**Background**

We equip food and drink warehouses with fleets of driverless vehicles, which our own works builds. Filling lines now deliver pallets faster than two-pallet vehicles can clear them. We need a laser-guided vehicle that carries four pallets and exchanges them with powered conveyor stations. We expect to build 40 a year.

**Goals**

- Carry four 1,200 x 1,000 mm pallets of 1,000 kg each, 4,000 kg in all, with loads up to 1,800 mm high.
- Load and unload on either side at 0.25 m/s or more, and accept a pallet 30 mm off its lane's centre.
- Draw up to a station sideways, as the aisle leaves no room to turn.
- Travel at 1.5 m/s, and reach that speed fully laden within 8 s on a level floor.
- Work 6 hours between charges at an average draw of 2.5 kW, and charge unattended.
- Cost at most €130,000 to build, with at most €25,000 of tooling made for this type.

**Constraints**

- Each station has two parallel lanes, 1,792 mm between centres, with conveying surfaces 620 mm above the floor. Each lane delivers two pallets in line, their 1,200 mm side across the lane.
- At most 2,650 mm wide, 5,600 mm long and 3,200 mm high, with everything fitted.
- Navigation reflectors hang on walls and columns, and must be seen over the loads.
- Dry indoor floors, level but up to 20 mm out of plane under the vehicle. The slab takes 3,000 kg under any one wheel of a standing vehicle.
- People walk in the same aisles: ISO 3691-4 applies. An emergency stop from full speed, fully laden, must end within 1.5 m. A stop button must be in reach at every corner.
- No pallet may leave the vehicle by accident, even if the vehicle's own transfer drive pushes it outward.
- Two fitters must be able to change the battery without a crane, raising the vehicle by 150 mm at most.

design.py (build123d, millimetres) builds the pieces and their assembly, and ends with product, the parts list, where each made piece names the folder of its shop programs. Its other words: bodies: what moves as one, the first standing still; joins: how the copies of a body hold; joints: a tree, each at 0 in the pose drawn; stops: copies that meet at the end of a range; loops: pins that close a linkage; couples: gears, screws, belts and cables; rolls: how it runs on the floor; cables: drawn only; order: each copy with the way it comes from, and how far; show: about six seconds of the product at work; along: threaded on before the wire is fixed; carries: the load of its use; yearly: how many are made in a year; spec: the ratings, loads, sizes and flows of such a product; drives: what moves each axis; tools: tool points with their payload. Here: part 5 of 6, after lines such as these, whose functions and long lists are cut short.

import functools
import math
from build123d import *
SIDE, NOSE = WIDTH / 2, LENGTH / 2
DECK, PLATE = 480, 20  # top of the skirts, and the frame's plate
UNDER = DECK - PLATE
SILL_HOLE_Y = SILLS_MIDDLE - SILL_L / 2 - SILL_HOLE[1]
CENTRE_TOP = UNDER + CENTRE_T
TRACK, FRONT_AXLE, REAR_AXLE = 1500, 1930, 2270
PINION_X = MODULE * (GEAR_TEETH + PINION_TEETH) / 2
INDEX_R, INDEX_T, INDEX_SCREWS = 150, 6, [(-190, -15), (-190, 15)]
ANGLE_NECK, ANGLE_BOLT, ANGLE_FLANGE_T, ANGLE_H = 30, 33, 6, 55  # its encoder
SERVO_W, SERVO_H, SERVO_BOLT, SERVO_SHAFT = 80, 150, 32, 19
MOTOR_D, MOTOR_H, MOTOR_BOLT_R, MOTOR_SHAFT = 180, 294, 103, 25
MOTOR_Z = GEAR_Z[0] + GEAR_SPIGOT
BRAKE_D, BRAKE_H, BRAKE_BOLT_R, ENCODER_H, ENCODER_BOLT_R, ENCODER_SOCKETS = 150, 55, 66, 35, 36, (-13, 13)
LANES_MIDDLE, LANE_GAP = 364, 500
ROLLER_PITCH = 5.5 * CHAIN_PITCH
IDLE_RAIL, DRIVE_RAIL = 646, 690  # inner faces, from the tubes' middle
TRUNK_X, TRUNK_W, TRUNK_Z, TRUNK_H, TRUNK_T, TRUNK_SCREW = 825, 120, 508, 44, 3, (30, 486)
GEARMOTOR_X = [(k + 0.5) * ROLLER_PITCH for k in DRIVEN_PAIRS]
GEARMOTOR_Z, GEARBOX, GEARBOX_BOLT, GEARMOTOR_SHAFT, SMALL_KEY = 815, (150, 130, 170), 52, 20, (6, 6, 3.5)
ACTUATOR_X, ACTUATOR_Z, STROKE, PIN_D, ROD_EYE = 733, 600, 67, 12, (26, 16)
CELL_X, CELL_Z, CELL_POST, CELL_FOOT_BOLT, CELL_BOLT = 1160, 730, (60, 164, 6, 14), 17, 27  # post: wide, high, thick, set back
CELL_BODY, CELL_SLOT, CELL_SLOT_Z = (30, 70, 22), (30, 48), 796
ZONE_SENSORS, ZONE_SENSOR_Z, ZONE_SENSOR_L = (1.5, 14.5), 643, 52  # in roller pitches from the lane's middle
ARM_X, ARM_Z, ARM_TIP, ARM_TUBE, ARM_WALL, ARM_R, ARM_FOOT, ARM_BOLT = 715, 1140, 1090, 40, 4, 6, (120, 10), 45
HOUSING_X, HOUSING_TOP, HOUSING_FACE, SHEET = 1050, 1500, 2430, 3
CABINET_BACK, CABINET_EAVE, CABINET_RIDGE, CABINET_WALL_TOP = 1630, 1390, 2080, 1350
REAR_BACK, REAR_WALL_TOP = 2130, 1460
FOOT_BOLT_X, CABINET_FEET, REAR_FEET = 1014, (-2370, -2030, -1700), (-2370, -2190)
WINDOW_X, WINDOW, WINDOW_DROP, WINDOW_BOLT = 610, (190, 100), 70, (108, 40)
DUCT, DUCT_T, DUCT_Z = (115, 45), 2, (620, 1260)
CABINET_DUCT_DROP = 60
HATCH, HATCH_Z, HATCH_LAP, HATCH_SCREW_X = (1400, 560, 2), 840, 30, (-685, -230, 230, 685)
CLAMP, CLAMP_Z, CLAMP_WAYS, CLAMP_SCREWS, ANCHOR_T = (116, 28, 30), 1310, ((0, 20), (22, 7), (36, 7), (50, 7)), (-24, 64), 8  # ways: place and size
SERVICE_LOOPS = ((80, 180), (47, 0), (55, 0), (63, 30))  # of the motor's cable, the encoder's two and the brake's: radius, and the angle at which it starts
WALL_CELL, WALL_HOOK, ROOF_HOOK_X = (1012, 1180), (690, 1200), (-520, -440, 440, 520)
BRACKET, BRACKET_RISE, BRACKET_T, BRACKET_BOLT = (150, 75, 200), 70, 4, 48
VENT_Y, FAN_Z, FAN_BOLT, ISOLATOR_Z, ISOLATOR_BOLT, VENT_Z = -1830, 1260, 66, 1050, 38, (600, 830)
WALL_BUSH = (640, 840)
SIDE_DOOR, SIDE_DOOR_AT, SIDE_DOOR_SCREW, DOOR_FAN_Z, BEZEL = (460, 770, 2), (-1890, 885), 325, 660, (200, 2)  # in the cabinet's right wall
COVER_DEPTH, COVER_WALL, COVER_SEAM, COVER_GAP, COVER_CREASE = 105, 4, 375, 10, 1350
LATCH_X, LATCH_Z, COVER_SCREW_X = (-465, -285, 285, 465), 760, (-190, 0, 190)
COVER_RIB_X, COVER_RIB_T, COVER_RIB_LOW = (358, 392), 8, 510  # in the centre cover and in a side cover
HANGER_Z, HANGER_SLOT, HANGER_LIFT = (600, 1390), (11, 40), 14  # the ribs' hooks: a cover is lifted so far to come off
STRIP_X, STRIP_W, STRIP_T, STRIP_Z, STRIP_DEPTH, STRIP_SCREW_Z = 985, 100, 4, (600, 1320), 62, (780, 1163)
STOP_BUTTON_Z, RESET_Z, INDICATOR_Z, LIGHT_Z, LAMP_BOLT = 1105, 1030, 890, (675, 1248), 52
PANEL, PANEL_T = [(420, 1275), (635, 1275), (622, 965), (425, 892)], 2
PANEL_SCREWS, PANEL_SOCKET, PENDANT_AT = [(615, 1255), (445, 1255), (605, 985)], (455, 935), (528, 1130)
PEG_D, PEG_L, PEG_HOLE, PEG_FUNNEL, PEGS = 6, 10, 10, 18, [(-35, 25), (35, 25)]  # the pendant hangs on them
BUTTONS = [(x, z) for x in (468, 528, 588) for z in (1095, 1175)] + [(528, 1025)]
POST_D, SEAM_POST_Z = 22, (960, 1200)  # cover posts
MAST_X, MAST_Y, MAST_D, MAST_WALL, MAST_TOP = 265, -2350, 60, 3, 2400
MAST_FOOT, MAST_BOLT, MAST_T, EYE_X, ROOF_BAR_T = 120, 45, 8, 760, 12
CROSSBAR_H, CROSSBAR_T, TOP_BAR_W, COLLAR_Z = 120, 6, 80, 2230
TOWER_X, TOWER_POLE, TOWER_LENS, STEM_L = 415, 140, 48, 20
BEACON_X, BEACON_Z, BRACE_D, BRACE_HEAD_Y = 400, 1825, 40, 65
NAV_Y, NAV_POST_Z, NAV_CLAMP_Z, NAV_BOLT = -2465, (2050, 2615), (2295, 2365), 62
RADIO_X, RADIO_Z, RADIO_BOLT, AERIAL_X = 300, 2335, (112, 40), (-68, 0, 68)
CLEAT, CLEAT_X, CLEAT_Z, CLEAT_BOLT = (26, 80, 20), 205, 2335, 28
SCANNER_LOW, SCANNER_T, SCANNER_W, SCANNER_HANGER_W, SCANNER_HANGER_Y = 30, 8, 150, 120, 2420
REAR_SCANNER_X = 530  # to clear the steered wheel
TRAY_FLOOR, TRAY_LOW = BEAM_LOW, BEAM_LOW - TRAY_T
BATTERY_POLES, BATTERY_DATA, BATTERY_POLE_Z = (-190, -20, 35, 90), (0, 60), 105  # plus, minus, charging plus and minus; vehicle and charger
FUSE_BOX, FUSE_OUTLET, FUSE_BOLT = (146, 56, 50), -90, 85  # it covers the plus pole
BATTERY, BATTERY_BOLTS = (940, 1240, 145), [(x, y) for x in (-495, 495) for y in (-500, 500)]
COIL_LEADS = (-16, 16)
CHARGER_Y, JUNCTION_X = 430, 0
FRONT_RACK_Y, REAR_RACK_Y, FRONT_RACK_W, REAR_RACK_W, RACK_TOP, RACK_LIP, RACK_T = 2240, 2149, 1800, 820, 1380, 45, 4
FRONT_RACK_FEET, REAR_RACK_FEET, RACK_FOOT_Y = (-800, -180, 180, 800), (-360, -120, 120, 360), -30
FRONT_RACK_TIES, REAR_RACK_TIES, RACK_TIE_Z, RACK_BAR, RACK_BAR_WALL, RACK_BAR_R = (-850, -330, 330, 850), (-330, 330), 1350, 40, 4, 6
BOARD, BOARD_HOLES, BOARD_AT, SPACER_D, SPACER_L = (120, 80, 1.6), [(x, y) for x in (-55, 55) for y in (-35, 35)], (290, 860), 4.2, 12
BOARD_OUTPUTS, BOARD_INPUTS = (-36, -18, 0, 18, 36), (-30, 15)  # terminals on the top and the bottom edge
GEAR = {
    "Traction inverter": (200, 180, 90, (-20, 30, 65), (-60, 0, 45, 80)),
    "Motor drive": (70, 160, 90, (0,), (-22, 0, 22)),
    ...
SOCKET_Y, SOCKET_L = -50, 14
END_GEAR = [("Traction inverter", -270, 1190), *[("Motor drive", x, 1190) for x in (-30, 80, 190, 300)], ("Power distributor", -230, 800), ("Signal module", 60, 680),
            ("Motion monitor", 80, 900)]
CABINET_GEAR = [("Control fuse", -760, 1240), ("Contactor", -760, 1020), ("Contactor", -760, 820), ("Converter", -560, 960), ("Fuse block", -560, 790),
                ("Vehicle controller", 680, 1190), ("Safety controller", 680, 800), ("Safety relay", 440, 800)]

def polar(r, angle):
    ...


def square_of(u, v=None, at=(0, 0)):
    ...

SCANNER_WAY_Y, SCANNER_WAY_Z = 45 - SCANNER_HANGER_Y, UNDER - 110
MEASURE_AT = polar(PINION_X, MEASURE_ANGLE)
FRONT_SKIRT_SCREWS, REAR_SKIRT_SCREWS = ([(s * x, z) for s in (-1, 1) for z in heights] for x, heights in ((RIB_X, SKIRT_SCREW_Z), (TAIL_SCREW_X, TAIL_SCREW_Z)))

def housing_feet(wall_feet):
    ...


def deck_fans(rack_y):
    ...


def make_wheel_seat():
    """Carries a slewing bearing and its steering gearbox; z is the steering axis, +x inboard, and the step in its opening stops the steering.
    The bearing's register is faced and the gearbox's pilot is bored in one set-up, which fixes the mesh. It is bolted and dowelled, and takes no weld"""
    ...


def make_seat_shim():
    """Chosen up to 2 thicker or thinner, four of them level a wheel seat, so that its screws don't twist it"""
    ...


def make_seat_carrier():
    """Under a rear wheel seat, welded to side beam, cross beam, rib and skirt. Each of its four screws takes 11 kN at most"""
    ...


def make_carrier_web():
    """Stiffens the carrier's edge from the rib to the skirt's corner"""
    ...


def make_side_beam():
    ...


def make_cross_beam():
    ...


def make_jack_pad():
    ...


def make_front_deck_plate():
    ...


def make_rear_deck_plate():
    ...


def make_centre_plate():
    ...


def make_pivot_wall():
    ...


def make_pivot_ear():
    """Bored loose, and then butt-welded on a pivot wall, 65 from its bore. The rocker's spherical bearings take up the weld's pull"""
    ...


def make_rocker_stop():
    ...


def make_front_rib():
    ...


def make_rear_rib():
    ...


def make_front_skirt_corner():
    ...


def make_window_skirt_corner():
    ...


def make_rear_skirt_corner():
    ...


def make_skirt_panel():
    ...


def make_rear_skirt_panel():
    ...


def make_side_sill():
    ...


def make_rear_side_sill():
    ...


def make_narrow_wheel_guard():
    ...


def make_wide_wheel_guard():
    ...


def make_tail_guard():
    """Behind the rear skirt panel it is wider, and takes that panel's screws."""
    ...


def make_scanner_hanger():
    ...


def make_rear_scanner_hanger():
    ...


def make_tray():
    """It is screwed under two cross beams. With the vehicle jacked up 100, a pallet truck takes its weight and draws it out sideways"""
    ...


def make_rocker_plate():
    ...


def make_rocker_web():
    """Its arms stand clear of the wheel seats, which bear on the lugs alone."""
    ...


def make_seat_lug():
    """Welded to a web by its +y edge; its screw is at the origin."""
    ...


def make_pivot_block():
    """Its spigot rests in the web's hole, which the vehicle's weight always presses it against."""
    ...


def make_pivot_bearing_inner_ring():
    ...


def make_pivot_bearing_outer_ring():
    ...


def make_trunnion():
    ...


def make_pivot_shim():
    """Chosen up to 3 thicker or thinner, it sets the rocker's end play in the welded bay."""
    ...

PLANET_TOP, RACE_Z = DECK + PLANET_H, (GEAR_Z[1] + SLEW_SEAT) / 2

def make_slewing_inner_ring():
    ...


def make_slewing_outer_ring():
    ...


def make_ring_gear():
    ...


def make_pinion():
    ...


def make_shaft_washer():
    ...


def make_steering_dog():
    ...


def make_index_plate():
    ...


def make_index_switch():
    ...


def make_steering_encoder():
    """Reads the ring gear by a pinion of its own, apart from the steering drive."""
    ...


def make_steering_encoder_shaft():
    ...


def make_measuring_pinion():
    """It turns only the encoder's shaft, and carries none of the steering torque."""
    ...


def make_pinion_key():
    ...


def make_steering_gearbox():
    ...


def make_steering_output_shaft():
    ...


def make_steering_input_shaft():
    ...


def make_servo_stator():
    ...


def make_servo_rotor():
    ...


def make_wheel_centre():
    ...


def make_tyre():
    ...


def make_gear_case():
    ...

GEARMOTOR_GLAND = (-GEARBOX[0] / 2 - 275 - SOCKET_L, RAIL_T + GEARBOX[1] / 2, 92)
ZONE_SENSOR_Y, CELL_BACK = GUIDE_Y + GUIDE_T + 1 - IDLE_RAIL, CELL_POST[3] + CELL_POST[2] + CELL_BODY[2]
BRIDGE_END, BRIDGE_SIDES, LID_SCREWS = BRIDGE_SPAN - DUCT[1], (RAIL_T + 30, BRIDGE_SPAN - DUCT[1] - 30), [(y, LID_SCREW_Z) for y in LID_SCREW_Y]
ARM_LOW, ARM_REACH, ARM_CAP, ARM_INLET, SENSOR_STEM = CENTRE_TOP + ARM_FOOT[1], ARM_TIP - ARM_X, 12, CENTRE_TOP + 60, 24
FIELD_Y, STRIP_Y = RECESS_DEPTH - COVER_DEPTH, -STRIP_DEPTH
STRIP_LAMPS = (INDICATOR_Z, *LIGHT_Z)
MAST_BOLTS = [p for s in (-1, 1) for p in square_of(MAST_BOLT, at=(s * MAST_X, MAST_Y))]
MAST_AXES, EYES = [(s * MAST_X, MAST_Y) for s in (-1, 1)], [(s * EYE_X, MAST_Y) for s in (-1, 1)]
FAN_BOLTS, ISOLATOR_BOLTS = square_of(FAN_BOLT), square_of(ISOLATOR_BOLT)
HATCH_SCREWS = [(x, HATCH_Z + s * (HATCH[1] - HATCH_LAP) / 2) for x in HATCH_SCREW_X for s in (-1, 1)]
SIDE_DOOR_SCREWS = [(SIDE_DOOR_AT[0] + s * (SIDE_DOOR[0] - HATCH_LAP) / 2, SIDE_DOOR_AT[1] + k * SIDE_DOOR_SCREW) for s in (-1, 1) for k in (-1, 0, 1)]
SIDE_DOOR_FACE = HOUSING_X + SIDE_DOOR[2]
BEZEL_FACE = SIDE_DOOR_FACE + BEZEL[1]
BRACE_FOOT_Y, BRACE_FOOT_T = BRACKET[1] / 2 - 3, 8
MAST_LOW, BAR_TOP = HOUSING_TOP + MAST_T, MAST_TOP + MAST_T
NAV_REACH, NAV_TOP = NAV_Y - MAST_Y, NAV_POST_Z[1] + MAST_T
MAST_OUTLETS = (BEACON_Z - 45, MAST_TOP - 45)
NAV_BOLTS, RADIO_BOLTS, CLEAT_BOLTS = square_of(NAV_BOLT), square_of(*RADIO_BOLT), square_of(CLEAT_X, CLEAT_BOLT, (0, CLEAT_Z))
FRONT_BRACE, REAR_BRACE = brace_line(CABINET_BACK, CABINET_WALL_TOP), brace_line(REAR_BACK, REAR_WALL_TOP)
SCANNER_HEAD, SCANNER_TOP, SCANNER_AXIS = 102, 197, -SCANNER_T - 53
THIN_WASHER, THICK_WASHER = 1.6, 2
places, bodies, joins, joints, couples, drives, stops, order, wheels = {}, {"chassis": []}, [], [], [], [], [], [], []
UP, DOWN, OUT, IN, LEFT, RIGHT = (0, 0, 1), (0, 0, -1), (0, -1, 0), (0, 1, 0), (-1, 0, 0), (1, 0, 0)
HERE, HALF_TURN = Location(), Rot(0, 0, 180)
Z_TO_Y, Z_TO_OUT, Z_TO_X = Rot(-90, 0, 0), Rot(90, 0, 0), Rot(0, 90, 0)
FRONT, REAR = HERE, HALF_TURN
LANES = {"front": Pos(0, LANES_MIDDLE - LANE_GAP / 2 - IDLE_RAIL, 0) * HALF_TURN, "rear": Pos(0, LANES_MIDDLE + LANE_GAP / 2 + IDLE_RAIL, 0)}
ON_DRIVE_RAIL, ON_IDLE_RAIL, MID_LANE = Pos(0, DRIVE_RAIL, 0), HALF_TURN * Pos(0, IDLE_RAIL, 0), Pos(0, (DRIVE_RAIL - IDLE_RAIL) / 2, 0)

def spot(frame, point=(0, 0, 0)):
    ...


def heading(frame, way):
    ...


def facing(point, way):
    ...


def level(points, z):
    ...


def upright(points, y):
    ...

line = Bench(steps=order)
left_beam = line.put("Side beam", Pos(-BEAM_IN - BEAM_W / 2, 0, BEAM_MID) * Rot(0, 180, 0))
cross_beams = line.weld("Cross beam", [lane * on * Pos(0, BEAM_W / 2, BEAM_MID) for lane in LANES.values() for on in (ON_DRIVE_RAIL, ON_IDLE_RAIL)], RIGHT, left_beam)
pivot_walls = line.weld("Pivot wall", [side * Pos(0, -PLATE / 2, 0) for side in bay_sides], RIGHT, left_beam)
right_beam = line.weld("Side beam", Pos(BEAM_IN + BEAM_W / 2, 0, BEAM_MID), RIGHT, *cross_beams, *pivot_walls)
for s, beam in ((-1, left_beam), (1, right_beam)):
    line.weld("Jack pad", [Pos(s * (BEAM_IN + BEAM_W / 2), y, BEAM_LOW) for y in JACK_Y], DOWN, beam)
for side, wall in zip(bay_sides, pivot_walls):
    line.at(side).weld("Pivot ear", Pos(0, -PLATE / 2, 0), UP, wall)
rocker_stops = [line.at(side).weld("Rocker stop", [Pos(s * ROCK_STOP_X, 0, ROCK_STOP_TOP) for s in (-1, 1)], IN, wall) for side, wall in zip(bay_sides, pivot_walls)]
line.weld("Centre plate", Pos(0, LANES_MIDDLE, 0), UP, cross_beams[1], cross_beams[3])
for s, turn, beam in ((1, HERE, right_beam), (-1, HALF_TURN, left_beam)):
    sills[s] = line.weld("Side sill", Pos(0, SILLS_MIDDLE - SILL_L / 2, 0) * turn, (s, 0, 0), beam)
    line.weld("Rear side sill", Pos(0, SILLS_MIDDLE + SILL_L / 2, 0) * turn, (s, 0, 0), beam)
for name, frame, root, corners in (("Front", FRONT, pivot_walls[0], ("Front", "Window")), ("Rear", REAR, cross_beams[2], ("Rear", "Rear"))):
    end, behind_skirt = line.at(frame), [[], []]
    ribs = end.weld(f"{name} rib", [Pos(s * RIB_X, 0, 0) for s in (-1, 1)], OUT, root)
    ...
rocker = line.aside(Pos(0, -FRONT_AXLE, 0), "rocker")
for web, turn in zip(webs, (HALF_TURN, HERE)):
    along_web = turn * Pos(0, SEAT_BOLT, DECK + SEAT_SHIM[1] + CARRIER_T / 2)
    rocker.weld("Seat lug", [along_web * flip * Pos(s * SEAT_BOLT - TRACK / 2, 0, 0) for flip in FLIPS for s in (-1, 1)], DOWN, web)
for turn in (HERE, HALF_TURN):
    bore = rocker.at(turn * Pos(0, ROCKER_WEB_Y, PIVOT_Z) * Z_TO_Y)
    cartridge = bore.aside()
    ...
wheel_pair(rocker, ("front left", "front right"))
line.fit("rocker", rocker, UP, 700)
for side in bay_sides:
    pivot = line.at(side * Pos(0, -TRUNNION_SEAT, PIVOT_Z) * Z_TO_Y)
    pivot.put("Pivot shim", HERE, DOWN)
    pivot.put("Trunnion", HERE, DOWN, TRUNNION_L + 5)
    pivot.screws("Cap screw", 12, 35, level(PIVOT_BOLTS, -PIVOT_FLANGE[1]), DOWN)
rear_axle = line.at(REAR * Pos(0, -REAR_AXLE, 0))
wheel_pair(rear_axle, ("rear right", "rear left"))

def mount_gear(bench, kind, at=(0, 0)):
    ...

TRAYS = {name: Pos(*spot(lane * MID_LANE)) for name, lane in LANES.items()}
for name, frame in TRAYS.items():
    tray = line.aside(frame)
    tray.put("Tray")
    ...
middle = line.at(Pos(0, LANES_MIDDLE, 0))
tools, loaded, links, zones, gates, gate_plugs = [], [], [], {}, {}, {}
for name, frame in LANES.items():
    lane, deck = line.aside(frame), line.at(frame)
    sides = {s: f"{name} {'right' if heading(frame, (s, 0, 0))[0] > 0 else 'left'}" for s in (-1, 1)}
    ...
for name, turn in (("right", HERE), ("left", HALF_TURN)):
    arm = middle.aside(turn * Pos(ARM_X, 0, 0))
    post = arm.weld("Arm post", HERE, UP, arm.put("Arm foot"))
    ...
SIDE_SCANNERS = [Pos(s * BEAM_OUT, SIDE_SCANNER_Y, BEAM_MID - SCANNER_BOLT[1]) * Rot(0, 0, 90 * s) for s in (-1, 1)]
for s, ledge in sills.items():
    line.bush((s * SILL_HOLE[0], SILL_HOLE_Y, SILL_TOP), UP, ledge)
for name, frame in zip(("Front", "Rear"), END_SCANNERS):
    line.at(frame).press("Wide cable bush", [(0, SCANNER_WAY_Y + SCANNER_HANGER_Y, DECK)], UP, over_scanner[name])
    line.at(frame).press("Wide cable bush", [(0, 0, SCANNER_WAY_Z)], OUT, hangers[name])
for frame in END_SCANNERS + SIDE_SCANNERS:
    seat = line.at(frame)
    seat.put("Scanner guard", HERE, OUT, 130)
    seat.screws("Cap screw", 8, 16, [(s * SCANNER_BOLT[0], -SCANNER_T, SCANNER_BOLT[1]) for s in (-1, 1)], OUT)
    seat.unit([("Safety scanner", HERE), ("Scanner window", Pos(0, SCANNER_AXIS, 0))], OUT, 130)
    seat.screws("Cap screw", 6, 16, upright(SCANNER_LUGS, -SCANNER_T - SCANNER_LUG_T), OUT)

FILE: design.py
# ---------------------------------------------------------------- the two ends: rack, housing, mast, covers
def control_rack(end, piece, y, feet, gear):
    bench = end.aside(Pos(0, -y, 0))
    plate = bench.put(piece)
    board = bench.at(Pos(BOARD_AT[0], RACK_T, BOARD_AT[1]) * Z_TO_OUT)
    joins.extend([spacer, plate, "press"] for spacer in board.put("Board spacer", [Pos(*p, 0) for p in BOARD_HOLES], DOWN))
    board.put("Lamp board", Pos(0, 0, SPACER_L), UP)
    board.screws("Cap screw", 3, 8, level(BOARD_HOLES, SPACER_L + BOARD[2]), UP)
    end.fit(piece.lower(), bench, UP, 250)
    bench = end.at(Pos(0, -y, 0))
    bench.screws("Cap screw", 8, 16, [(x, RACK_FOOT_Y, DECK + RACK_T) for x in feet], UP)
    for kind, *at in gear:
        mount_gear(bench, kind, at)
    for fan in deck_fans(y):
        seat = end.at(facing((*fan, UNDER), DOWN))
        seat.put("Filter fan", HERE, UP, 60)
        seat.screws("Button screw", 4, 16, level(FAN_BOLTS, 8), UP)


def housing(end, name, roof_piece, walls, back_piece, back, top, feet, duct_drop, axle, rack_y, ties):
    bench = end.aside()
    lid = bench.put(roof_piece)
    bar = bench.weld("Roof bar", HERE, DOWN, lid)
    door_frame = bench.weld("Door frame", HERE, DOWN, lid)
    wall = bench.weld(back_piece, HERE, DOWN, lid)
    (first, first_way), (second, second_way) = walls
    flanks = {first_way[0]: bench.weld(first, HERE, first_way, lid, door_frame, wall, travel=80)}
    behind_rack = Pos(0, RACK_T - rack_y, RACK_TIE_Z)
    if name == "cabinet":
        carried = [bench.weld("Cabinet rack bar", behind_rack * Pos(0, RACK_BAR / 2, 0), second_way, *flanks.values(), travel=2 * HOUSING_X + 50)]
    else:
        bench.weld("Rear rack bar", behind_rack, DOWN, wall, travel=900)
        carried = []
    flanks[second_way[0]] = bench.weld(second, HERE, second_way, lid, door_frame, wall, *carried, travel=80)
    over_motor = Pos(-TRACK / 2, -axle, CLAMP_Z)
    bench.weld("Cable anchor", over_motor, RIGHT, flanks[-1])
    bench.by_way_of((80, 0, 0), (0, 0, DECK - CLAMP_Z - 40))
    posts = [(x, LATCH_Z) for x in LATCH_X + COVER_SCREW_X] + [(s * COVER_SEAM, z) for s in (-1, 1) for z in SEAM_POST_Z]  # the covers' edges lean on the last four
    bench.weld("Latch post", [Pos(x, -HOUSING_FACE, z) * Z_TO_OUT for x, z in posts], OUT, door_frame)
    bench.weld("Strip post", [Pos(s * STRIP_X, -HOUSING_FACE, z) * Z_TO_OUT for s in (-1, 1) for z in STRIP_SCREW_Z], OUT, door_frame)
    bench.weld("Wall duct", [Pos(s * TRUNK_X, -back, -duct_drop) for s in (-1, 1)], IN, wall)
    nutted = bench.aside(Pos(0, -back, top + BRACKET_RISE))
    bracket = nutted.put("Brace bracket")
    nutted.weld("Weld nut", [facing((s * BRACKET_BOLT, BRACE_FOOT_Y, -BRACKET_T), DOWN) for s in (-1, 1)], OUT, bracket, travel=60)
    bench.fit(f"{name} brace bracket", nutted, IN, 30)
    joins.append([bracket, wall, "weld"])
    seats = [(Plane((s * WALL_HOOK[0], -back, WALL_HOOK[1]), DOWN, IN).location, wall) for s in (-1, 1)]
    if name == "cabinet":
        seats += [(Pos(x, MAST_Y - 30, HOUSING_TOP) * Rot(0, 0, 90), lid) for x in ROOF_HOOK_X]
    for seat, sheet in seats:
        bench.at(seat).weld("Hook", HERE, UP, bench.at(seat).weld("Hook foot", HERE, UP, sheet))
    if name == "cabinet":
        bench.press("Clinch nut M6", upright(HATCH_SCREWS, -back - SHEET), OUT, wall)
        bench.press("Clinch nut M6", [(HOUSING_X - SHEET, *p) for p in SIDE_DOOR_SCREWS], LEFT, flanks[1])
        for _, z, bolts in WALL_UNITS:
            bench.at(ON_LEFT_WALL * Pos(0, z, 0)).press("Clinch nut M4", level(bolts, -SHEET), DOWN, flanks[-1])
    else:
        bench.press("Blind bush", upright([WALL_BUSH], -back), IN, wall)
    bench.press("Wide cable bush", level(MAST_AXES, HOUSING_TOP - SHEET - ROOF_BAR_T), DOWN, bar)
    bench.put("Cable clamp", over_motor, OUT)
    bench.at(over_motor).screws("Cap screw", 6, 35, [(x, -CLAMP[1] / 2, 0) for x in CLAMP_SCREWS], OUT)
    for s in (-1, 1):
        window = bench.at(Pos(s * WINDOW_X, -back - SHEET, top - WINDOW_DROP))
        window.put("Cable entry", HERE, OUT)
        window.screws("Cap screw", 3, 12, upright(square_of(*WINDOW_BOLT), -8), OUT)
    end.fit(name, bench, UP, 1100)
    for x, y in housing_feet(feet):  # reached through the door frame
        end.screws("Cap screw", 10, 20, [(x, y, DECK + SHEET)], UP)
        end.by_way_of((0, 0, 120), (0, 35 - HOUSING_FACE - y, 0), (-math.copysign(130, x), 0, 0), (0, -200, 0))
    end.screws("Cap screw", 6, 12, [(x, -rack_y, RACK_TIE_Z) for x in ties], OUT)
    end.put("Lifting eye", [Pos(*p, HOUSING_TOP) for p in EYES], UP)
    end.put("Docking sensor", [Pos(s * WALL_CELL[0], -back, WALL_CELL[1]) * turn for s, turn in ((-1, HALF_TURN), (1, Rot(180, 0, 0)))], IN)
    end.screws("Cap screw", 3, 25, [(s * WALL_CELL[0], CELL_BODY[2] - back, WALL_CELL[1] + t * CELL_BOLT) for s in (-1, 1) for t in (-1, 1)], IN)


def mast(end, name, brace_piece, foot, lean):
    bench = end.aside(Pos(0, MAST_Y, 0))
    legs = []
    for side, turn in (("right", HERE), ("left", HALF_TURN)):
        leg = bench.aside(turn * Pos(MAST_X, 0, 0))
        post = leg.weld("Mast post", HERE, UP, leg.put("Mast foot"))
        leg.weld("Beacon arm", Pos(0, 0, BEACON_Z), UP, post, travel=600)
        leg.weld("Mast collar", Pos(0, 0, COLLAR_Z), UP, post, travel=200)
        legs.append((bench.close(f"{name} {side} leg", leg), post))
    bar = bench.put("Top bar")
    web = bench.weld("Crossbar", HERE, DOWN, bar)
    for (group, post), way in zip(legs, (RIGHT, LEFT)):
        bench.step([group], way)
        joins.extend([[post, bar, "weld"], [post, web, "weld"]])
    at_foot = Pos(0, foot.Y - MAST_Y, foot.Z)
    bench.weld("Brace foot", at_foot, DOWN, bench.weld(brace_piece, at_foot * Rot(lean, 0, 0), DOWN, bar))
    if name == "front":
        clamps = bench.weld("Scanner post clamp", [Pos(0, 0, z) for z in NAV_CLAMP_Z], OUT, web)
        bench.weld("Scanner table", Pos(0, NAV_REACH, 0), UP, bench.weld("Scanner post", Pos(0, NAV_REACH, 0), UP, *clamps, travel=150))
        bench.weld("Radio plate", Pos(RADIO_X, -TOP_BAR_W / 2, RADIO_Z), OUT, bar)
    for (_, post), way in zip(legs, (RIGHT, LEFT)):
        for z in MAST_OUTLETS:
            bench.bush((way[0] * (MAST_X + MAST_D / 2), 0, z), way, post)
    bench.press("Wide cable bush" if name == "front" else "Blind bush", [(s * MAST_X, 0, BAR_TOP) for s in (-1, 1)], UP, bar)
    bench.put("Cable cleat", [Pos(s * CLEAT_X, CROSSBAR_T / 2, CLEAT_Z) for s in (-1, 1)], IN)
    bench.screws("Cap screw", 5, 25, upright(CLEAT_BOLTS, CROSSBAR_T / 2 + CLEAT[2]), IN)
    end.fit(f"{name} mast", bench, UP, 100)
    end.screws("Cap screw", 8, 20, level(MAST_BOLTS, MAST_LOW), UP)
    end.screws("Cap screw", 8, 20, [(s * BRACKET_BOLT, foot.Y, foot.Z) for s in (-1, 1)], UP)
    top = end.at(Pos(0, MAST_Y, 0))
    top.put("Beacon", [Pos(s * BEACON_X, 0, BEACON_Z) for s in (-1, 1)], UP)
    for s, lens in ((-1, "Red lens"), (1, "Green lens")):
        top.at(Pos(s * TOWER_X, 0, BAR_TOP)).unit([("Tower pole", HERE), (lens, Pos(0, 0, TOWER_POLE)), ("Amber lens", Pos(0, 0, TOWER_POLE + TOWER_LENS))], UP)
    top.put("Stem nut", [facing((s * x, 0, z - MAST_T), DOWN) for s in (-1, 1) for x, z in ((BEACON_X, BEACON_Z), (TOWER_X, BAR_TOP))], DOWN, 20)
    if name == "front":
        table, radio = top.at(Pos(0, NAV_REACH, NAV_TOP)), top.at(ON_RADIO)
        table.put("Navigation scanner", HERE, UP)
        table.screws("Cap screw", 6, 20, level(NAV_BOLTS, 10), UP)
        radio.unit([("Radio", HERE), *[("Aerial", Pos(x, -35, 58)) for x in AERIAL_X]], OUT)
        radio.screws("Cap screw", 5, 10, upright(RADIO_BOLTS, -4), OUT)


def buttons(bench, piece, points, face, back):
    bench.put(piece, [Pos(x, face, z) * Z_TO_OUT for x, z in points], OUT, 50)
    bench.put("Button nut", [Pos(x, back, z) * Z_TO_Y for x, z in points], IN, 45)


def ribbed_cover(face, piece, ribs):
    bench = face.aside()
    shell = bench.put(piece)
    joins.extend([rib, shell, "glue"] for rib in bench.put("Cover rib", [Pos(x, 0, 0) for x in ribs], IN, 110))
    return bench


def hang_cover(face, name, bench):
    face.fit(name, bench, OUT, 120)
    face.by_way_of((0, 0, HANGER_LIFT), (0, -120, 0))


def side_cover(face, name, side, piece, panel_piece):
    bench = ribbed_cover(face, piece, [side * COVER_RIB_X[1]])
    x, strip_face, panel_face = side * STRIP_X, STRIP_Y - STRIP_T, FIELD_Y - PANEL_T
    bench.put("Lamp strip", Pos(x, STRIP_Y, 0), OUT)
    buttons(bench, "Stop button", [(x, STOP_BUTTON_Z)], strip_face, STRIP_Y + COVER_WALL)
    buttons(bench, "Push button", [(x, RESET_Z)], strip_face, STRIP_Y + COVER_WALL)
    bench.put("Indicator", Pos(x, strip_face, INDICATOR_Z) * Z_TO_OUT, OUT)
    bench.put("Corner light", [Pos(x, strip_face, z) * Z_TO_OUT for z in LIGHT_Z], OUT)
    bench.screws("Button screw", 4, 16, [(x, strip_face - 9, z + s * LAMP_BOLT) for z in STRIP_LAMPS for s in (-1, 1)], OUT)
    socket = (side * PANEL_SOCKET[0], panel_face, PANEL_SOCKET[1])
    on_cover = Pos(0, FIELD_Y - PANEL_T / 2, 0) * (HERE if side > 0 else HALF_TURN)
    if panel_piece == "Pendant panel":
        pegged = bench.aside()
        plate = pegged.put(panel_piece, on_cover)
        pegs = pegged.put("Pendant peg", [Pos(PENDANT_AT[0] + u, FIELD_Y, PENDANT_AT[1] + v) * Z_TO_OUT for u, v in PEGS], IN)
        joins.extend([peg, plate, "press"] for peg in pegs)
        pegged.put("Cord gland", facing(socket, OUT), OUT)
        pegged.put("Gland nut", facing((socket[0], FIELD_Y, socket[2]), IN), IN)
        bench.fit("pendant panel", pegged, OUT, 30)
    else:
        plate = bench.put(panel_piece, on_cover, OUT)
        bench.bush(socket, OUT, plate)
    bench.screws("Button screw", 5, 12, [(side * u, panel_face, z) for u, z in PANEL_SCREWS], OUT)
    bench.put("Panel nut", [Pos(side * u, FIELD_Y + COVER_WALL, z) * Z_TO_Y for u, z in PANEL_SCREWS], IN)
    if panel_piece == "Button panel":
        buttons(bench, "Push button", [(-u, z) for u, z in BUTTONS], panel_face, FIELD_Y + COVER_WALL)
    hang_cover(face, name, bench)
    face.screws("Button screw", 6, 16, [(x, strip_face, z) for z in STRIP_SCREW_Z], OUT)
    return plate


ON_RADIO = Pos(RADIO_X, -TOP_BAR_W / 2 - CROSSBAR_T, RADIO_Z)
ON_LEFT_WALL, ON_BEZEL = Plane((-HOUSING_X, VENT_Y, 0), OUT, LEFT).location, Plane((BEZEL_FACE, VENT_Y, DOOR_FAN_Z), IN, RIGHT).location
WALL_UNITS = (("Filter fan", FAN_Z, FAN_BOLTS), ("Isolator", ISOLATOR_Z, ISOLATOR_BOLTS))
front, rear = line.at(FRONT), line.at(REAR)
control_rack(front, "Cabinet rack", FRONT_RACK_Y, FRONT_RACK_FEET, END_GEAR + CABINET_GEAR)
control_rack(rear, "Rear rack", REAR_RACK_Y, REAR_RACK_FEET, END_GEAR)
housing(front, "cabinet", "Cabinet roof", (("Cabinet left wall", LEFT), ("Cabinet right wall", RIGHT)), "Cabinet back wall", CABINET_BACK, CABINET_WALL_TOP, CABINET_FEET, CABINET_DUCT_DROP, FRONT_AXLE,
        FRONT_RACK_Y, FRONT_RACK_TIES)
housing(rear, "rear housing", "Rear roof", (("Rear left wall", RIGHT), ("Rear right wall", LEFT)), "Rear inner wall", REAR_BACK, REAR_WALL_TOP, REAR_FEET, 0, REAR_AXLE,
        REAR_RACK_Y, REAR_RACK_TIES)
for s in (-1, 1):
    seat = line.at(LANES["front"] * ON_DRIVE_RAIL * Pos(s * TRUNK_X, 0, 0))
    seat.put("Bridge lid")
    seat.by_way_of((0, 0, 26), (-s * 160, 0, 0), (0, 44, 0), (0, 0, 420), (0, -400, 0), (0, 0, 700))
    for way in (LEFT, RIGHT):
        seat.screws("Button screw", 6, 10, [(way[0] * (TRUNK_W / 2 + TRUNK_T), *p) for p in LID_SCREWS], way)
line.put("Hatch", Pos(0, -CABINET_BACK, 0), IN, 100)
line.screws("Button screw", 6, 10, upright(HATCH_SCREWS, HATCH[2] - CABINET_BACK), IN)
line.by_way_of((0, 150, 0))
for piece, z, bolts in WALL_UNITS:
    seat = line.at(ON_LEFT_WALL * Pos(0, z, 0))
    seat.put(piece, HERE, UP, 80)
    seat.screws("Button screw", 4, 16, level(bolts, 8), UP)
door = line.aside()
door.at(ON_BEZEL).press("Clinch nut M4", level(FAN_BOLTS, HOUSING_X - BEZEL_FACE), DOWN, door.put("Side door"))
door.put("Fan bezel", HERE, RIGHT)
door.at(ON_BEZEL).put("Filter fan", HERE, UP, 60)
door.at(ON_BEZEL).screws("Button screw", 4, 16, level(FAN_BOLTS, 8), UP)
line.fit("side door", door, RIGHT, 80)
line.screws("Button screw", 6, 10, [(SIDE_DOOR_FACE, *p) for p in SIDE_DOOR_SCREWS], RIGHT)
mast(front, "front", "Front brace", *FRONT_BRACE[::2])
mast(rear, "rear", "Rear brace", *REAR_BRACE[::2])
for end, piece, screws in ((front, "Skirt panel", FRONT_SKIRT_SCREWS), (rear, "Rear skirt panel", REAR_SKIRT_SCREWS)):
    end.put(piece, Pos(0, -NOSE, 0), OUT)
    end.screws("Button screw", 10, 25, upright(screws, -NOSE), OUT)
for name, end, left in (("front", front, ("Control cover", "Button panel")), ("rear", rear, ("Left cover", "Blank panel"))):
    face = end.at(Pos(0, -HOUSING_FACE, 0))
    hang_cover(face, f"{name} centre cover", ribbed_cover(face, "Centre cover", [s * COVER_RIB_X[0] for s in (-1, 1)]))
    face.put("Slot washer", [Pos(x, FIELD_Y, LATCH_Z) * Z_TO_OUT for x in COVER_SCREW_X], OUT)
    face.screws("Button screw", 8, 16, [(x, FIELD_Y - THIN_WASHER, LATCH_Z) for x in COVER_SCREW_X], OUT)
    side_cover(face, f"{name} left cover", -1, *left)
    plate = side_cover(face, f"{name} right cover", 1, "Right cover", "Pendant panel" if name == "front" else "Blank panel")
    face.put("Latch", [Pos(x, FIELD_Y, LATCH_Z) * Z_TO_OUT for x in LATCH_X], OUT)
    if name == "front":
        on_panel = Pos(PENDANT_AT[0], FIELD_Y - PANEL_T, PENDANT_AT[1]) * Z_TO_OUT
        bench = face.aside(on_panel)
        case, _ = bench.unit([("Pendant", HERE), ("Pendant screen", HERE)])
        magnet = bench.put("Pendant magnet", HERE, DOWN)
        face.fit("pendant", bench, OUT, 30)
        joins += [[magnet, case, "glue"], [magnet, plate, "magnet"]]


# ================================================================ cables
# The ties along their runs are left out
# 48 V rail: battery 375 Ah, 220 A in travel and 460 A for seconds, through the 300 A fuse on its plus pole, the isolator and two contactors in series to the front distributor,
#   and on to the rear one (70 mm2 pairs). A distributor feeds its inverter by such a pair, and each motor drive by a 40 A fuse and a lead of its own, 2 x 6 mm2.
#   Traction motors, 107 A: one inverter each, 3 x 25 mm2; the inverter also feeds the 24 V brake and reads the encoder's incremental output.
#   Steering servos, 20 A and 31 A at their peak, and roller motors, 14 A and 28 A: one motor drive each, by a hybrid cable with brake and encoder cores.
#   Charging, 120 A: a pair from the receiver coil to the charger, and a 70 mm2 pair on to the battery's two charging poles. Behind these stand the
#   battery's own 160 A fuse and contactor, which is open except while its management commands the charger, by a CAN lead.
# 24 V rail: converter, 25 A, fed behind the 20 A control fuse. The fuse block parts it: each wall fan 2 A, vehicle controller 4 A, safety relay 15 A,
#   and 15 A for the safety controller with the bus cable (24 V, CAN, safety CAN) to the two signal modules and the junction box, which fuse their own ports.
#   Vehicle controller: navigation scanner, radio, pendant and the battery's management.
#   Safety controller: side scanners, and the coils of both contactors and of the safety relay. A stop button or a scanner's inner field opens all three
#   and takes the drives' torque off; the brakes of motors and actuators then close by their springs. The reset buttons let them in again.
#   Motion monitor of each end, fed and read by the safety controller on a cable of its own: the sin/cos output of that end's motor encoder and its two
#   steering encoders. From these two speeds and four angles alone the safety controller picks the scanners' fields. It allows the short docking fields only
#   under 0.3 m/s, and stops the vehicle if the signals don't fit one path.
#   Signal module of each end: its two stop and reset buttons, end scanner, index switches, docking sensors, the button
#   panel, the two deck fans, the bus of its drives, and the lamp board, 1.6 A, which switches towers, beacons, indicators and lights.
#   Junction box, the eight zone sensors and the two load sensors; and the four stop actuators, 5 A each and two at a
#   time, whose only supply is a cable of its own from the safety relay.
POWER, MOTOR, HYBRID, BUS, DATA, SIGNAL = 17, 20, 12, 10, 7, 5  # diameters
ORANGE, POLES = "#d9681a plastic", ("#5c1616 plastic", "black rubber")
OVER_RACK, HANG_Z, OVER_MODULE, UNDER_MODULE, UNDER_DISTRIBUTOR, UNDER_BRANCHES, IN_TRUNK = RACK_TOP + 40, 1150, 775, 570, 670, 700, TRUNK_Z + 13  # heights of the runs
OVER_MONITOR, UNDER_MONITOR = 978, 820
STAND_OFF, DOOR_Y, COVER_Y = 125, 25 - HOUSING_FACE, -38 - HOUSING_FACE
cables = []


def to_x(x):
    return x, None, None


def to_y(y):
    return None, y, None


def to_z(z):
    return None, None, z


def route(frame, *moves):
    """Corners in the product's frame; None keeps a coordinate of the corner before."""
    corners, last = [], moves[0]
    for move in moves:
        last = [old if new is None else new for old, new in zip(last, move)]
        corners.append(Vector(spot(frame, last)))
    return corners


def cable(d, *routes, hangs=(), finish="black rubber"):
    """A cable along routes on the chassis, with rounded corners; it may hang on freely through places (body, point, direction)."""
    corners = [corner for part in routes for corner in part]
    corners = [b for a, b, c in zip([None] + corners, corners, corners[1:] + [None]) if a is None or c is None or (b - a).cross(c - b).length > 1e-3]
    runs = [b - a for a, b in zip(corners, corners[1:])]
    turns = [0, *[math.tan(math.radians(a.get_angle(b) / 2)) for a, b in zip(runs, runs[1:])], 0]
    room = [run.length / (a + b or 1) for run, a, b in zip(runs, turns, turns[1:])]
    radii = [0, *[min(4.5 * d, a, b) for a, b in zip(room, room[1:])], 0]
    through = []
    for k, run in enumerate(runs):
        way = run.normalized()
        ends = [corners[k] + way * radii[k] * turns[k], corners[k + 1] - way * radii[k + 1] * turns[k + 1]]
        if (ends[1] - ends[0]).length < 2:
            ends = [ends[k > 0]]
        through += [["chassis", [round(v, 2) for v in p], [round(v, 4) for v in way]] for p in ends]
    cables.append({"d": d, "finish": finish, "through": [*through, *hangs]})

class End:
    """The ways that the cables of one end share, in that end's frame."""

    def __init__(self, name, frame, rack_y, back, top, axle, scanner_x, driven):
        self.name, self.frame, self.scanner_x, self.driven = name, frame, scanner_x, driven
        self.rack_y, self.back, self.axle, self.window_z = -rack_y, -back, -axle, top - WINDOW_DROP
        self.lane = frame.inverse() * LANES[name]
        self.deep = rack_y - back > 400
        self.behind = self.back - (380 if self.deep else 90)
        self.carrier = "rocker" if self.deep else "chassis"

    def route(self, *moves):
        return route(self.frame, *moves)

    def socket(self, kind, face, k, copy=0):
        _, x, z = [gear for gear in END_GEAR + CABINET_GEAR if gear[0] == kind][copy]
        _, height, _, top, bottom = GEAR[kind]
        return x + (top if face is UP else bottom)[k], self.rack_y + SOCKET_Y, z + face[2] * (height / 2 + SOCKET_L)

    def terminal(self, face, k):
        return BOARD_AT[0] + (BOARD_OUTPUTS if face is UP else BOARD_INPUTS)[k], self.rack_y + RACK_T - SPACER_L - BOARD[2] - 4, BOARD_AT[1] + face[2] * BOARD[1] / 2

    def plug(self, body, point):
        return [[body, spot(self.frame, point), list(DOWN)]]

    def service_loop(self, body, plug, r, start):
        """One loose turn round the steering axis, from the clamp down to a plug. It winds and unwinds as the wheel steers, so the cable bends and hardly twists."""
        axis, drop = Vector(-TRACK / 2, self.axle, CLAMP_Z), CLAMP_Z - plug[2]
        turn = [(on, axis + Vector(*polar(r, start + angle), -drop * share), Vector(*polar(1, start + angle + 90), -1).normalized()) for on, angle, share in (("chassis", 90, 0.35), (body, 270, 0.65))]
        return [[on, spot(self.frame, point), heading(self.frame, way)] for on, point, way in turn] + self.plug(body, plug)

    def jumper(self, d, a, b, z):
        """From socket to socket by a run at one height."""
        cable(d, self.route(a, to_z(z), (*b[:2], None), b))

    def bridge(self, d, a, b, heights):
        """From socket to socket, in front of the gear between them."""
        cable(d, self.route(a, to_z(heights[0]), to_y(self.rack_y - STAND_OFF), (b[0], None, heights[1]), to_y(b[1]), b))

    def over_rack(self, socket, z=None, d=SIGNAL):
        """From a socket straight up, or out at height z and up in front of the gear."""
        return self.route(socket, *([to_z(z), to_y(self.rack_y - STAND_OFF - 3 * d)] if z else []), to_z(OVER_RACK))

    def down_duct(self, side, u, d, over_rack=True):
        """Through a window and down its duct; u is the place across both."""
        window = side * WINDOW_X + u
        approach = [(window, self.behind, OVER_RACK)] * (over_rack and self.deep)
        return self.route(*approach, (window, self.back - 90, self.window_z), to_y(self.back + 20 + 3 * d), (side * TRUNK_X + u, self.back + d / 2 + 2, None), to_z(IN_TRUNK))

    def into_cover(self, socket, z, x, level):
        """From a socket to the room behind a cover."""
        return self.route(socket, to_z(z), to_y(DOOR_Y), *[to_z(level)] * (z != level), to_x(x), to_y(COVER_Y))

    def up_post(self, socket, z, x, top):
        return self.route(socket, to_z(z), (x, MAST_Y, None), to_z(top))


def wire_drives(end):
    inverter, axis = functools.partial(end.socket, "Traction inverter"), -TRACK / 2
    steering = f"{end.driven} steering"
    plugs = (-MOTOR_D / 2 - 16, 0, MOTOR_H + 8), *[(x, 0, MOTOR_H + BRAKE_H + ENCODER_H + SOCKET_L) for x in ENCODER_SOCKETS], (*polar(58, 60), MOTOR_H + BRAKE_H)  # motor, encoder, brake
    monitored = [end.over_rack(end.socket("Motion monitor", UP, k), OVER_MONITOR) for k in range(3)]
    starts = end.over_rack(inverter(UP, 0)), end.over_rack(inverter(UP, 1)), monitored[0], end.over_rack(inverter(UP, 2))
    for start, (shift, d), plug, loop in zip(starts, CLAMP_WAYS, plugs, SERVICE_LOOPS):
        clamped = end.route((axis + shift, end.axle, OVER_RACK), to_z(CLAMP_Z - CLAMP[2]))
        hanging = end.service_loop(steering, (axis + plug[0], end.axle + plug[1], MOTOR_Z + plug[2]), *loop)
        cable(d, start, clamped, hangs=hanging, finish=ORANGE if d == MOTOR else "black rubber")
    for k, s in enumerate((-1, 1)):
        x = s * (TRACK / 2 - PINION_X)
        hanging = end.route((x - s * 200, end.axle, OVER_RACK), to_z(HANG_Z), to_x(x - s * 120))
        cable(HYBRID, end.over_rack(end.socket("Motor drive", UP, 0, k)), hanging, hangs=end.plug(end.carrier, (x, end.axle, PLANET_TOP + SERVO_H + SOCKET_L)), finish=ORANGE)
        x, y = s * (TRACK / 2 - MEASURE_AT[0]), end.axle - s * MEASURE_AT[1]
        hanging = end.route((x - s * 60, y - s * 30, OVER_RACK), to_z(DECK + 330))
        cable(DATA, monitored[1 + k], hanging, hangs=end.plug(end.carrier, (x, y, DECK + ANGLE_H + SOCKET_L)))
        x, y, z = spot(end.lane, (GEARMOTOR_X[1 - k] + GEARMOTOR_GLAND[0], DRIVE_RAIL + GEARMOTOR_GLAND[1], GEARMOTOR_Z + GEARMOTOR_GLAND[2]))
        cable(HYBRID, end.over_rack(end.socket("Motor drive", UP, 0, 2 + k)), end.down_duct(s, -39 * s, HYBRID), end.route((x + 55, y - 101, IN_TRUNK), to_z(z), to_y(y), to_x(x)))
        cable(POWER, end.route(end.socket("Power distributor", UP, k), inverter(DOWN, k)), finish=POLES[k])
    drive = [functools.partial(end.socket, "Motor drive", DOWN, copy=k) for k in range(4)]
    for k, bus in enumerate([inverter(DOWN, 3), *[of(2) for of in drive[:-1]]]):
        end.jumper(HYBRID, end.socket("Power distributor", UP, 2 + k), drive[k](0), 1040 - 14 * k)
        end.jumper(DATA, bus, drive[k](1), 1062)
    end.bridge(DATA, end.socket("Signal module", DOWN, 3), inverter(DOWN, 2), (UNDER_MODULE, 1040))


def wire_sensors(end):
    module = functools.partial(end.socket, "Signal module")
    for s in (-1, 1):
        index, docking, cell, stop, reset = (module(face, k if s < 0 else -1 - k) for face, k in ((UP, 0), (UP, 1), (UP, 2), (DOWN, 0), (DOWN, 1)))
        x = s * (TRACK / 2 + INDEX_R)
        cable(SIGNAL, end.over_rack(index, OVER_MODULE), end.route((x + s * 80, end.axle - 100, OVER_RACK), to_z(DECK + 230), to_y(end.axle - 60)), hangs=end.plug(end.carrier, (x, end.axle, DECK + 52.5)))
        cable(SIGNAL, end.over_rack(docking, OVER_MODULE), end.down_duct(s, 56 * s, SIGNAL)[:-2], end.route((s * WALL_CELL[0], end.back + 11, end.window_z), to_z(WALL_CELL[1] + 35)))
        rail_y = spot(end.lane, (0, DRIVE_RAIL, 0))[1]
        to_cell = end.route((s * (TRUNK_X + TRUNK_W), end.back + DUCT[1] / 2, IN_TRUNK), (s * CELL_X, rail_y - 90, None), to_z(CELL_Z), to_y(rail_y - CELL_BACK))
        cable(SIGNAL, end.over_rack(cell, OVER_MODULE), end.down_duct(s, -50 * s, SIGNAL), to_cell)
        for socket, z, x, level in ((stop, STOP_BUTTON_Z, 870, 940), (reset, RESET_Z, 878, 948)):
            cable(SIGNAL, end.into_cover(socket, UNDER_MODULE, s * x, level), end.route((s * x, COVER_Y, z), to_x(s * (STRIP_X - 9.5))))
    for k, (x, y) in enumerate(deck_fans(-end.rack_y)):
        end.jumper(SIGNAL, module(DOWN, 6 + k), (x + 52, y + 52, UNDER + 45), UNDER_MODULE - 20)
    way_down = (end.scanner_x, SCANNER_WAY_Y, None)
    cable(DATA, end.route(module(DOWN, 2), to_z(UNDER_MODULE), way_down, to_z(SCANNER_WAY_Z), to_y(SCANNER_AXIS - SCANNER_HANGER_Y), to_z(SCANNER_TOP + SOCKET_L)))


def wire_lamps(end):
    for k in (0, 1):
        end.jumper(DATA, end.socket("Signal module", UP, 5 + k), end.terminal(DOWN, k), OVER_MODULE)
    for s in (-1, 1):
        for k, z in enumerate(STRIP_LAMPS):
            x, level = s * (890 + 8 * k), 970 + 8 * k
            cable(SIGNAL, end.into_cover(end.terminal(UP, 2 + 2 * s), level, x, level), end.route((x, COVER_Y, z), to_x(s * STRIP_X), to_y(STRIP_Y - STRIP_T - HOUSING_FACE)))
        for k, u, z, x, seat in ((2, 3, MAST_OUTLETS[0], BEACON_X, BEACON_Z), (2 + s, -4, MAST_OUTLETS[1], TOWER_X, BAR_TOP)):
            cable(SIGNAL, end.up_post(end.terminal(UP, k), 962, s * (MAST_X + u), z), end.route((s * x, MAST_Y, z), to_z(seat - STEM_L)))


def to_battery(side, u, y, proud=0):
    """Down through the opening of a trunk, to a socket in the battery's side, or so far proud of it."""
    return route(TRAYS["front"], (side * TRUNK_X + u, y, IN_TRUNK), to_z(TRAY_FLOOR + BATTERY_POLE_Z), to_x(side * (BATTERY[0] / 2 + proud + SOCKET_L)))


def wire_cabinet(end):
    fuse, converter, branch, vehicle, safety, relay, distributor = (
        functools.partial(end.socket, kind) for kind in ("Control fuse", "Converter", "Fuse block", "Vehicle controller", "Safety controller", "Safety relay", "Power distributor"))
    contactor = [functools.partial(end.socket, "Contactor", copy=k) for k in (0, 1)]
    isolator = [spot(ON_LEFT_WALL, (0, ISOLATOR_Z + v, -55 - SOCKET_L)) for v in (-18, 18)]

    cable(POWER, end.route(isolator[0], to_x(-WINDOW_X - 34), to_z(end.window_z)), end.down_duct(-1, -34, POWER, False), to_battery(-1, -34, FUSE_OUTLET, FUSE_BOX[2]), finish=POLES[0])
    cable(POWER, end.over_rack(distributor(DOWN, 1), UNDER_DISTRIBUTOR, POWER), end.down_duct(-1, -15, POWER), to_battery(-1, -15, BATTERY_POLES[1]), finish=POLES[1])
    cable(DATA, end.over_rack(vehicle(UP, 3)), end.down_duct(1, 20, DATA), to_battery(1, 20, BATTERY_DATA[0]))
    cable(POWER, end.route(isolator[1], to_x(-890), to_z(OVER_RACK - 30)), end.over_rack(fuse(UP, 0))[::-1], finish=POLES[0])
    for a, b in ((fuse(DOWN, 0), contactor[0](UP, 0)), (contactor[0](DOWN, 0), contactor[1](UP, 0))):
        cable(POWER, end.route(a, b), finish=POLES[0])
    cable(POWER, end.route(contactor[1](DOWN, 0), to_z(UNDER_DISTRIBUTOR), to_x(distributor(DOWN, 0)[0]), distributor(DOWN, 0)), finish=POLES[0])
    end.jumper(DATA, fuse(DOWN, 1), converter(UP, 0), 1120)
    end.bridge(DATA, distributor(DOWN, 4), converter(UP, 1), (710, 1075))
    cable(BUS, end.route(converter(DOWN, 0), branch(UP, 0)))
    end.bridge(DATA, branch(DOWN, 1), vehicle(DOWN, 0), (UNDER_BRANCHES, 1050))
    end.bridge(BUS, branch(DOWN, 2), safety(UP, 0), (UNDER_BRANCHES, 930))
    end.bridge(BUS, branch(DOWN, 3), relay(UP, 0), (UNDER_BRANCHES, 905))
    end.bridge(SIGNAL, safety(DOWN, 3), relay(UP, 1), (UNDER_BRANCHES, 895))
    end.bridge(DATA, end.socket("Motion monitor", DOWN, 0), safety(UP, 1), (UNDER_MONITOR, 945))
    end.jumper(DATA, vehicle(DOWN, 1), safety(UP, 2), 980)
    end.jumper(BUS, safety(DOWN, 0), end.socket("Signal module", DOWN, 5), UNDER_MODULE)
    for k, z in enumerate((920, 715)):
        end.bridge(SIGNAL, contactor[k](DOWN, 1), safety(DOWN, 1 + k), (z, 690 - 8 * k))
    for k, (s, face, z) in enumerate(((-1, HOUSING_X, FAN_Z), (1, BEZEL_FACE, DOOR_FAN_Z))):
        fan = end.route((s * 935, end.behind, OVER_RACK), (None, VENT_Y + 40, z + 52), to_x(s * (face - 45)))
        cable(SIGNAL, end.over_rack(branch(DOWN, -k), UNDER_BRANCHES), fan)
        scanner = spot(SIDE_SCANNERS[k], (0, SCANNER_AXIS, SCANNER_TOP + SOCKET_L))
        cable(DATA, end.over_rack(safety(UP, 4 + k), 920), end.down_duct(s, 46 * s, DATA), end.route((scanner[0], SILL_HOLE_Y, IN_TRUNK), to_z(scanner[2] + 60), to_y(scanner[1]), scanner))
    socket = (-54 - SOCKET_L, NAV_Y, NAV_TOP + 35)
    cable(DATA, end.up_post(vehicle(UP, 0), 1340, 13 - MAST_X, BAR_TOP + 60), end.route((socket[0] - 70, *socket[1:]), socket))
    socket = spot(Pos(0, MAST_Y, 0) * ON_RADIO, (-60, -35, -58 - SOCKET_L))
    cable(DATA, end.up_post(vehicle(UP, 1), 1352, MAST_X - 13, BAR_TOP + 50), end.route((150, socket[1], BAR_TOP + 50), to_z(socket[2] - 60), to_x(socket[0]), socket))
    face = FIELD_Y - PANEL_T - HOUSING_FACE
    cord = end.route((PANEL_SOCKET[0], face - 46, PANEL_SOCKET[1]), (670, None, 935), (750, None, 610), (792, None, 620), (PENDANT_AT[0] + 150, None, PENDANT_AT[1]), to_x(PENDANT_AT[0] + 114))
    cable(SIGNAL, end.route(vehicle(UP, 2), to_z(1330), to_y(DOOR_Y), (PANEL_SOCKET[0], None, PANEL_SOCKET[1])), cord)
    necks = [(-x, face + 42, z) for x, z in sorted(BUTTONS, key=lambda b: (b[1], b[0] * (b[1] - PENDANT_AT[1])))]
    cable(DATA, end.route(end.socket("Signal module", UP, 3), to_z(OVER_MODULE + 30), to_y(DOOR_Y), (necks[0][0], None, necks[0][2]), necks[0]))
    for a, b in zip(necks, necks[1:]):
        cable(SIGNAL, end.route(a, to_y(a[1] + 25), (b[0], None, b[2]), b))


def wire_deck(front_end, rear_end):
    """What runs in the trunks under the rollers, and between the lanes."""
    level_z = CENTRE_TOP - SOCKET_Y

    def junction(toward, k, reach):
        """Ends at the junction box, from a run so far from its middle toward one lane."""
        _, height, _, sockets, _ = GEAR["Junction box"]
        return route(Pos(JUNCTION_X, LANES_MIDDLE, 0), (sockets[k], toward * reach, level_z), to_y(toward * (height / 2 + SOCKET_L)))

    for k, u in enumerate((4, 23)):
        out = front_end.over_rack(front_end.socket("Power distributor", DOWN, 2 + k), UNDER_DISTRIBUTOR, POWER) + front_end.down_duct(-1, u, POWER)
        back = rear_end.over_rack(rear_end.socket("Power distributor", DOWN, k), UNDER_DISTRIBUTOR, POWER) + rear_end.down_duct(1, -u, POWER)
        cable(POWER, out, back[::-1], finish=POLES[k])
    out = front_end.over_rack(front_end.socket("Safety controller", UP, 3), 920) + front_end.down_duct(1, 33, DATA)
    back = rear_end.over_rack(rear_end.socket("Motion monitor", DOWN, 0), UNDER_MONITOR, DATA + 1) + rear_end.down_duct(-1, -33, DATA)
    cable(DATA, out, back[::-1])
    for end, toward in ((front_end, -1), (rear_end, 1)):
        start = end.over_rack(end.socket("Signal module", DOWN, 4), UNDER_MODULE, BUS) + end.down_duct(-toward, 0, BUS)
        cable(BUS, start, route(HERE, (TRUNK_X, LANES_MIDDLE + toward * 120, IN_TRUNK)), junction(toward, -1, 120))
        rail_y = LANES_MIDDLE + toward * LANE_GAP / 2
        for s, (actuator, photocell_port, *zone_ports) in ((-1, (1, 2, 4, 3)), (1, (8, 7, 5, 6))):
            plug = gate_plugs[f"{end.name} {'right' if s > 0 else 'left'}"]
            cable(DATA, junction(toward, actuator, 135)[::-1], route(HERE, (s * (ACTUATOR_X - 200), LANES_MIDDLE + toward * 135, ACTUATOR_Z), to_x(s * (ACTUATOR_X - 120))), hangs=[plug])
            cell = (s * CELL_X, rail_y - toward * CELL_BACK, CELL_Z)
            cable(SIGNAL, route(HERE, cell, to_y(LANES_MIDDLE + toward * 150), to_z(690), to_x(s * (ACTUATOR_X - 50))), junction(toward, photocell_port, 150))
            inner, outer = ((s * k * ROLLER_PITCH, rail_y - toward * (ZONE_SENSOR_Y + ZONE_SENSOR_L), ZONE_SENSOR_Z) for k in ZONE_SENSORS)
            cable(SIGNAL, route(HERE, inner, to_y(LANES_MIDDLE + toward * 166), to_z(level_z)), junction(toward, zone_ports[0], 166))
            cable(SIGNAL, route(HERE, outer, to_y(LANES_MIDDLE + toward * 158), to_z(690), to_x(s * (ACTUATOR_X - 50))), junction(toward, zone_ports[1], 158))
    start = front_end.over_rack(front_end.socket("Safety relay", DOWN, 0), UNDER_BRANCHES, BUS) + front_end.down_duct(1, -20, BUS)
    cable(BUS, start, route(HERE, (TRUNK_X - 20, LANES_MIDDLE - 145, IN_TRUNK)), junction(-1, -2, 145))
    for s, k in ((-1, 0), (1, 9)):
        arm = route(Pos(0, LANES_MIDDLE, 0), (s * (ARM_TIP + ARM_CAP - SENSOR_STEM), 0, ARM_Z), to_x(s * (ARM_X + 8)), to_z(ARM_INLET), to_x(s * (ARM_X - 90)), (s * (ARM_X - 200), -100, level_z))
        cable(SIGNAL, arm, junction(-1, k, 100))
    _, height, _, _, sockets = GEAR["Charger"]
    plus, minus, data, *coil = ((x, CHARGER_Y - height / 2 - SOCKET_L, TRAY_FLOOR - SOCKET_Y) for x in sockets)
    for x, inlet in zip(COIL_LEADS, coil):
        cable(POWER, route(TRAYS["rear"], (x, 0, TRAY_FLOOR + SOCKET_L), to_z(TRAY_FLOOR + 110), (inlet[0], inlet[1] - 110, inlet[2]), inlet), finish=ORANGE)
    for d, socket, side, u, y, finish in ((POWER, plus, -1, -34, BATTERY_POLES[3], POLES[0]), (POWER, minus, -1, -15, BATTERY_POLES[2], POLES[1]), (DATA, data, 1, 20, BATTERY_DATA[1], "black rubber")):
        rising = route(TRAYS["rear"], socket, to_y(socket[1] - 110), (socket[0], y, TRAY_FLOOR + BATTERY_POLE_Z), to_x(side * TRUNK_X + u), to_z(IN_TRUNK))
        cable(d, rising, to_battery(side, u, y), finish=finish)


ENDS = [End("front", FRONT, FRONT_RACK_Y, CABINET_BACK, CABINET_WALL_TOP, FRONT_AXLE, 0, "front left"),
        End("rear", REAR, REAR_RACK_Y, REAR_BACK, REAR_WALL_TOP, REAR_AXLE, REAR_SCANNER_X, "rear right")]
for end in ENDS:
    wire_drives(end)
    wire_sensors(end)
    wire_lamps(end)
wire_cabinet(ENDS[0])
wire_deck(*ENDS)


def copies(piece, shape):
    return [place * shape for place in places[piece]]


if __name__ == "__main__":
    assembly = Compound(children=[
        *copies("Wheel seat", make_wheel_seat()),  # Wheel seat
        *copies("Seat shim", make_seat_shim()),  # Seat shim
        *copies("Seat carrier", make_seat_carrier()),  # Seat carrier
        *copies("Carrier web", make_carrier_web()),  # Carrier web
        *copies("Side beam", make_side_beam()),  # Side beam
        *copies("Cross beam", make_cross_beam()),  # Cross beam
        *copies("Jack pad", make_jack_pad()),  # Jack pad
        *copies("Front deck plate", make_front_deck_plate()),  # Front deck plate
        *copies("Rear deck plate", make_rear_deck_plate()),  # Rear deck plate
        *copies("Centre plate", make_centre_plate()),  # Centre plate
        *copies("Pivot wall", make_pivot_wall()),  # Pivot wall
        *copies("Pivot ear", make_pivot_ear()),  # Pivot ear
        *copies("Rocker stop", make_rocker_stop()),  # Rocker stop
        *copies("Front rib", make_front_rib()),  # Front rib
        *copies("Rear rib", make_rear_rib()),  # Rear rib
        *copies("Front skirt corner", make_front_skirt_corner()),  # Front skirt corner
        *copies("Window skirt corner", make_window_skirt_corner()),  # Window skirt corner
        *copies("Rear skirt corner", make_rear_skirt_corner()),  # Rear skirt corner
        *copies("Skirt panel", make_skirt_panel()),  # Skirt panel
        *copies("Rear skirt panel", make_rear_skirt_panel()),  # Rear skirt panel
        *copies("Side sill", make_side_sill()),  # Side sill
        *copies("Rear side sill", make_rear_side_sill()),  # Rear side sill
        *copies("Narrow wheel guard", make_narrow_wheel_guard()),  # Narrow wheel guard
        *copies("Wide wheel guard", make_wide_wheel_guard()),  # Wide wheel guard
        *copies("Tail guard", make_tail_guard()),  # Tail guard
        *copies("Scanner hanger", make_scanner_hanger()),  # Scanner hanger
        *copies("Rear scanner hanger", make_rear_scanner_hanger()),  # Rear scanner hanger
        *copies("Tray", make_tray()),  # Tray
        *copies("Rocker plate", make_rocker_plate()),  # Rocker plate
        *copies("Rocker web", make_rocker_web()),  # Rocker web
        *copies("Seat lug", make_seat_lug()),  # Seat lug
        *copies("Pivot block", make_pivot_block()),  # Pivot block
        *copies("Pivot bearing inner ring", make_pivot_bearing_inner_ring()),  # Pivot bearing inner ring
        *copies("Pivot bearing outer ring", make_pivot_bearing_outer_ring()),  # Pivot bearing outer ring
        *copies("Trunnion", make_trunnion()),  # Trunnion
        *copies("Pivot shim", make_pivot_shim()),  # Pivot shim
        *copies("Slewing inner ring", make_slewing_inner_ring()),  # Slewing inner ring
        *copies("Slewing outer ring", make_slewing_outer_ring()),  # Slewing outer ring
        *copies("Ring gear", make_ring_gear()),  # Ring gear
        *copies("Pinion", make_pinion()),  # Pinion
        *copies("Shaft washer", make_shaft_washer()),  # Shaft washer
        *copies("Steering dog", make_steering_dog()),  # Steering dog
        *copies("Index plate", make_index_plate()),  # Index plate
        *copies("Index switch", make_index_switch()),  # Index switch
        *copies("Steering encoder", make_steering_encoder()),  # Steering encoder
        *copies("Steering encoder shaft", make_steering_encoder_shaft()),  # Steering encoder shaft
        *copies("Measuring pinion", make_measuring_pinion()),  # Measuring pinion
        *copies("Pinion key", make_pinion_key()),  # Pinion key
        *copies("Steering gearbox", make_steering_gearbox()),  # Steering gearbox
        *copies("Steering output shaft", make_steering_output_shaft()),  # Steering output shaft
        *copies("Steering input shaft", make_steering_input_shaft()),  # Steering input shaft
        *copies("Servo stator", make_servo_stator()),  # Servo stator
        *copies("Servo rotor", make_servo_rotor()),  # Servo rotor
        *copies("Wheel centre", make_wheel_centre()),  # Wheel centre
        *copies("Tyre", make_tyre()),  # Tyre
        *copies("Gear case", make_gear_case()),  # Gear case
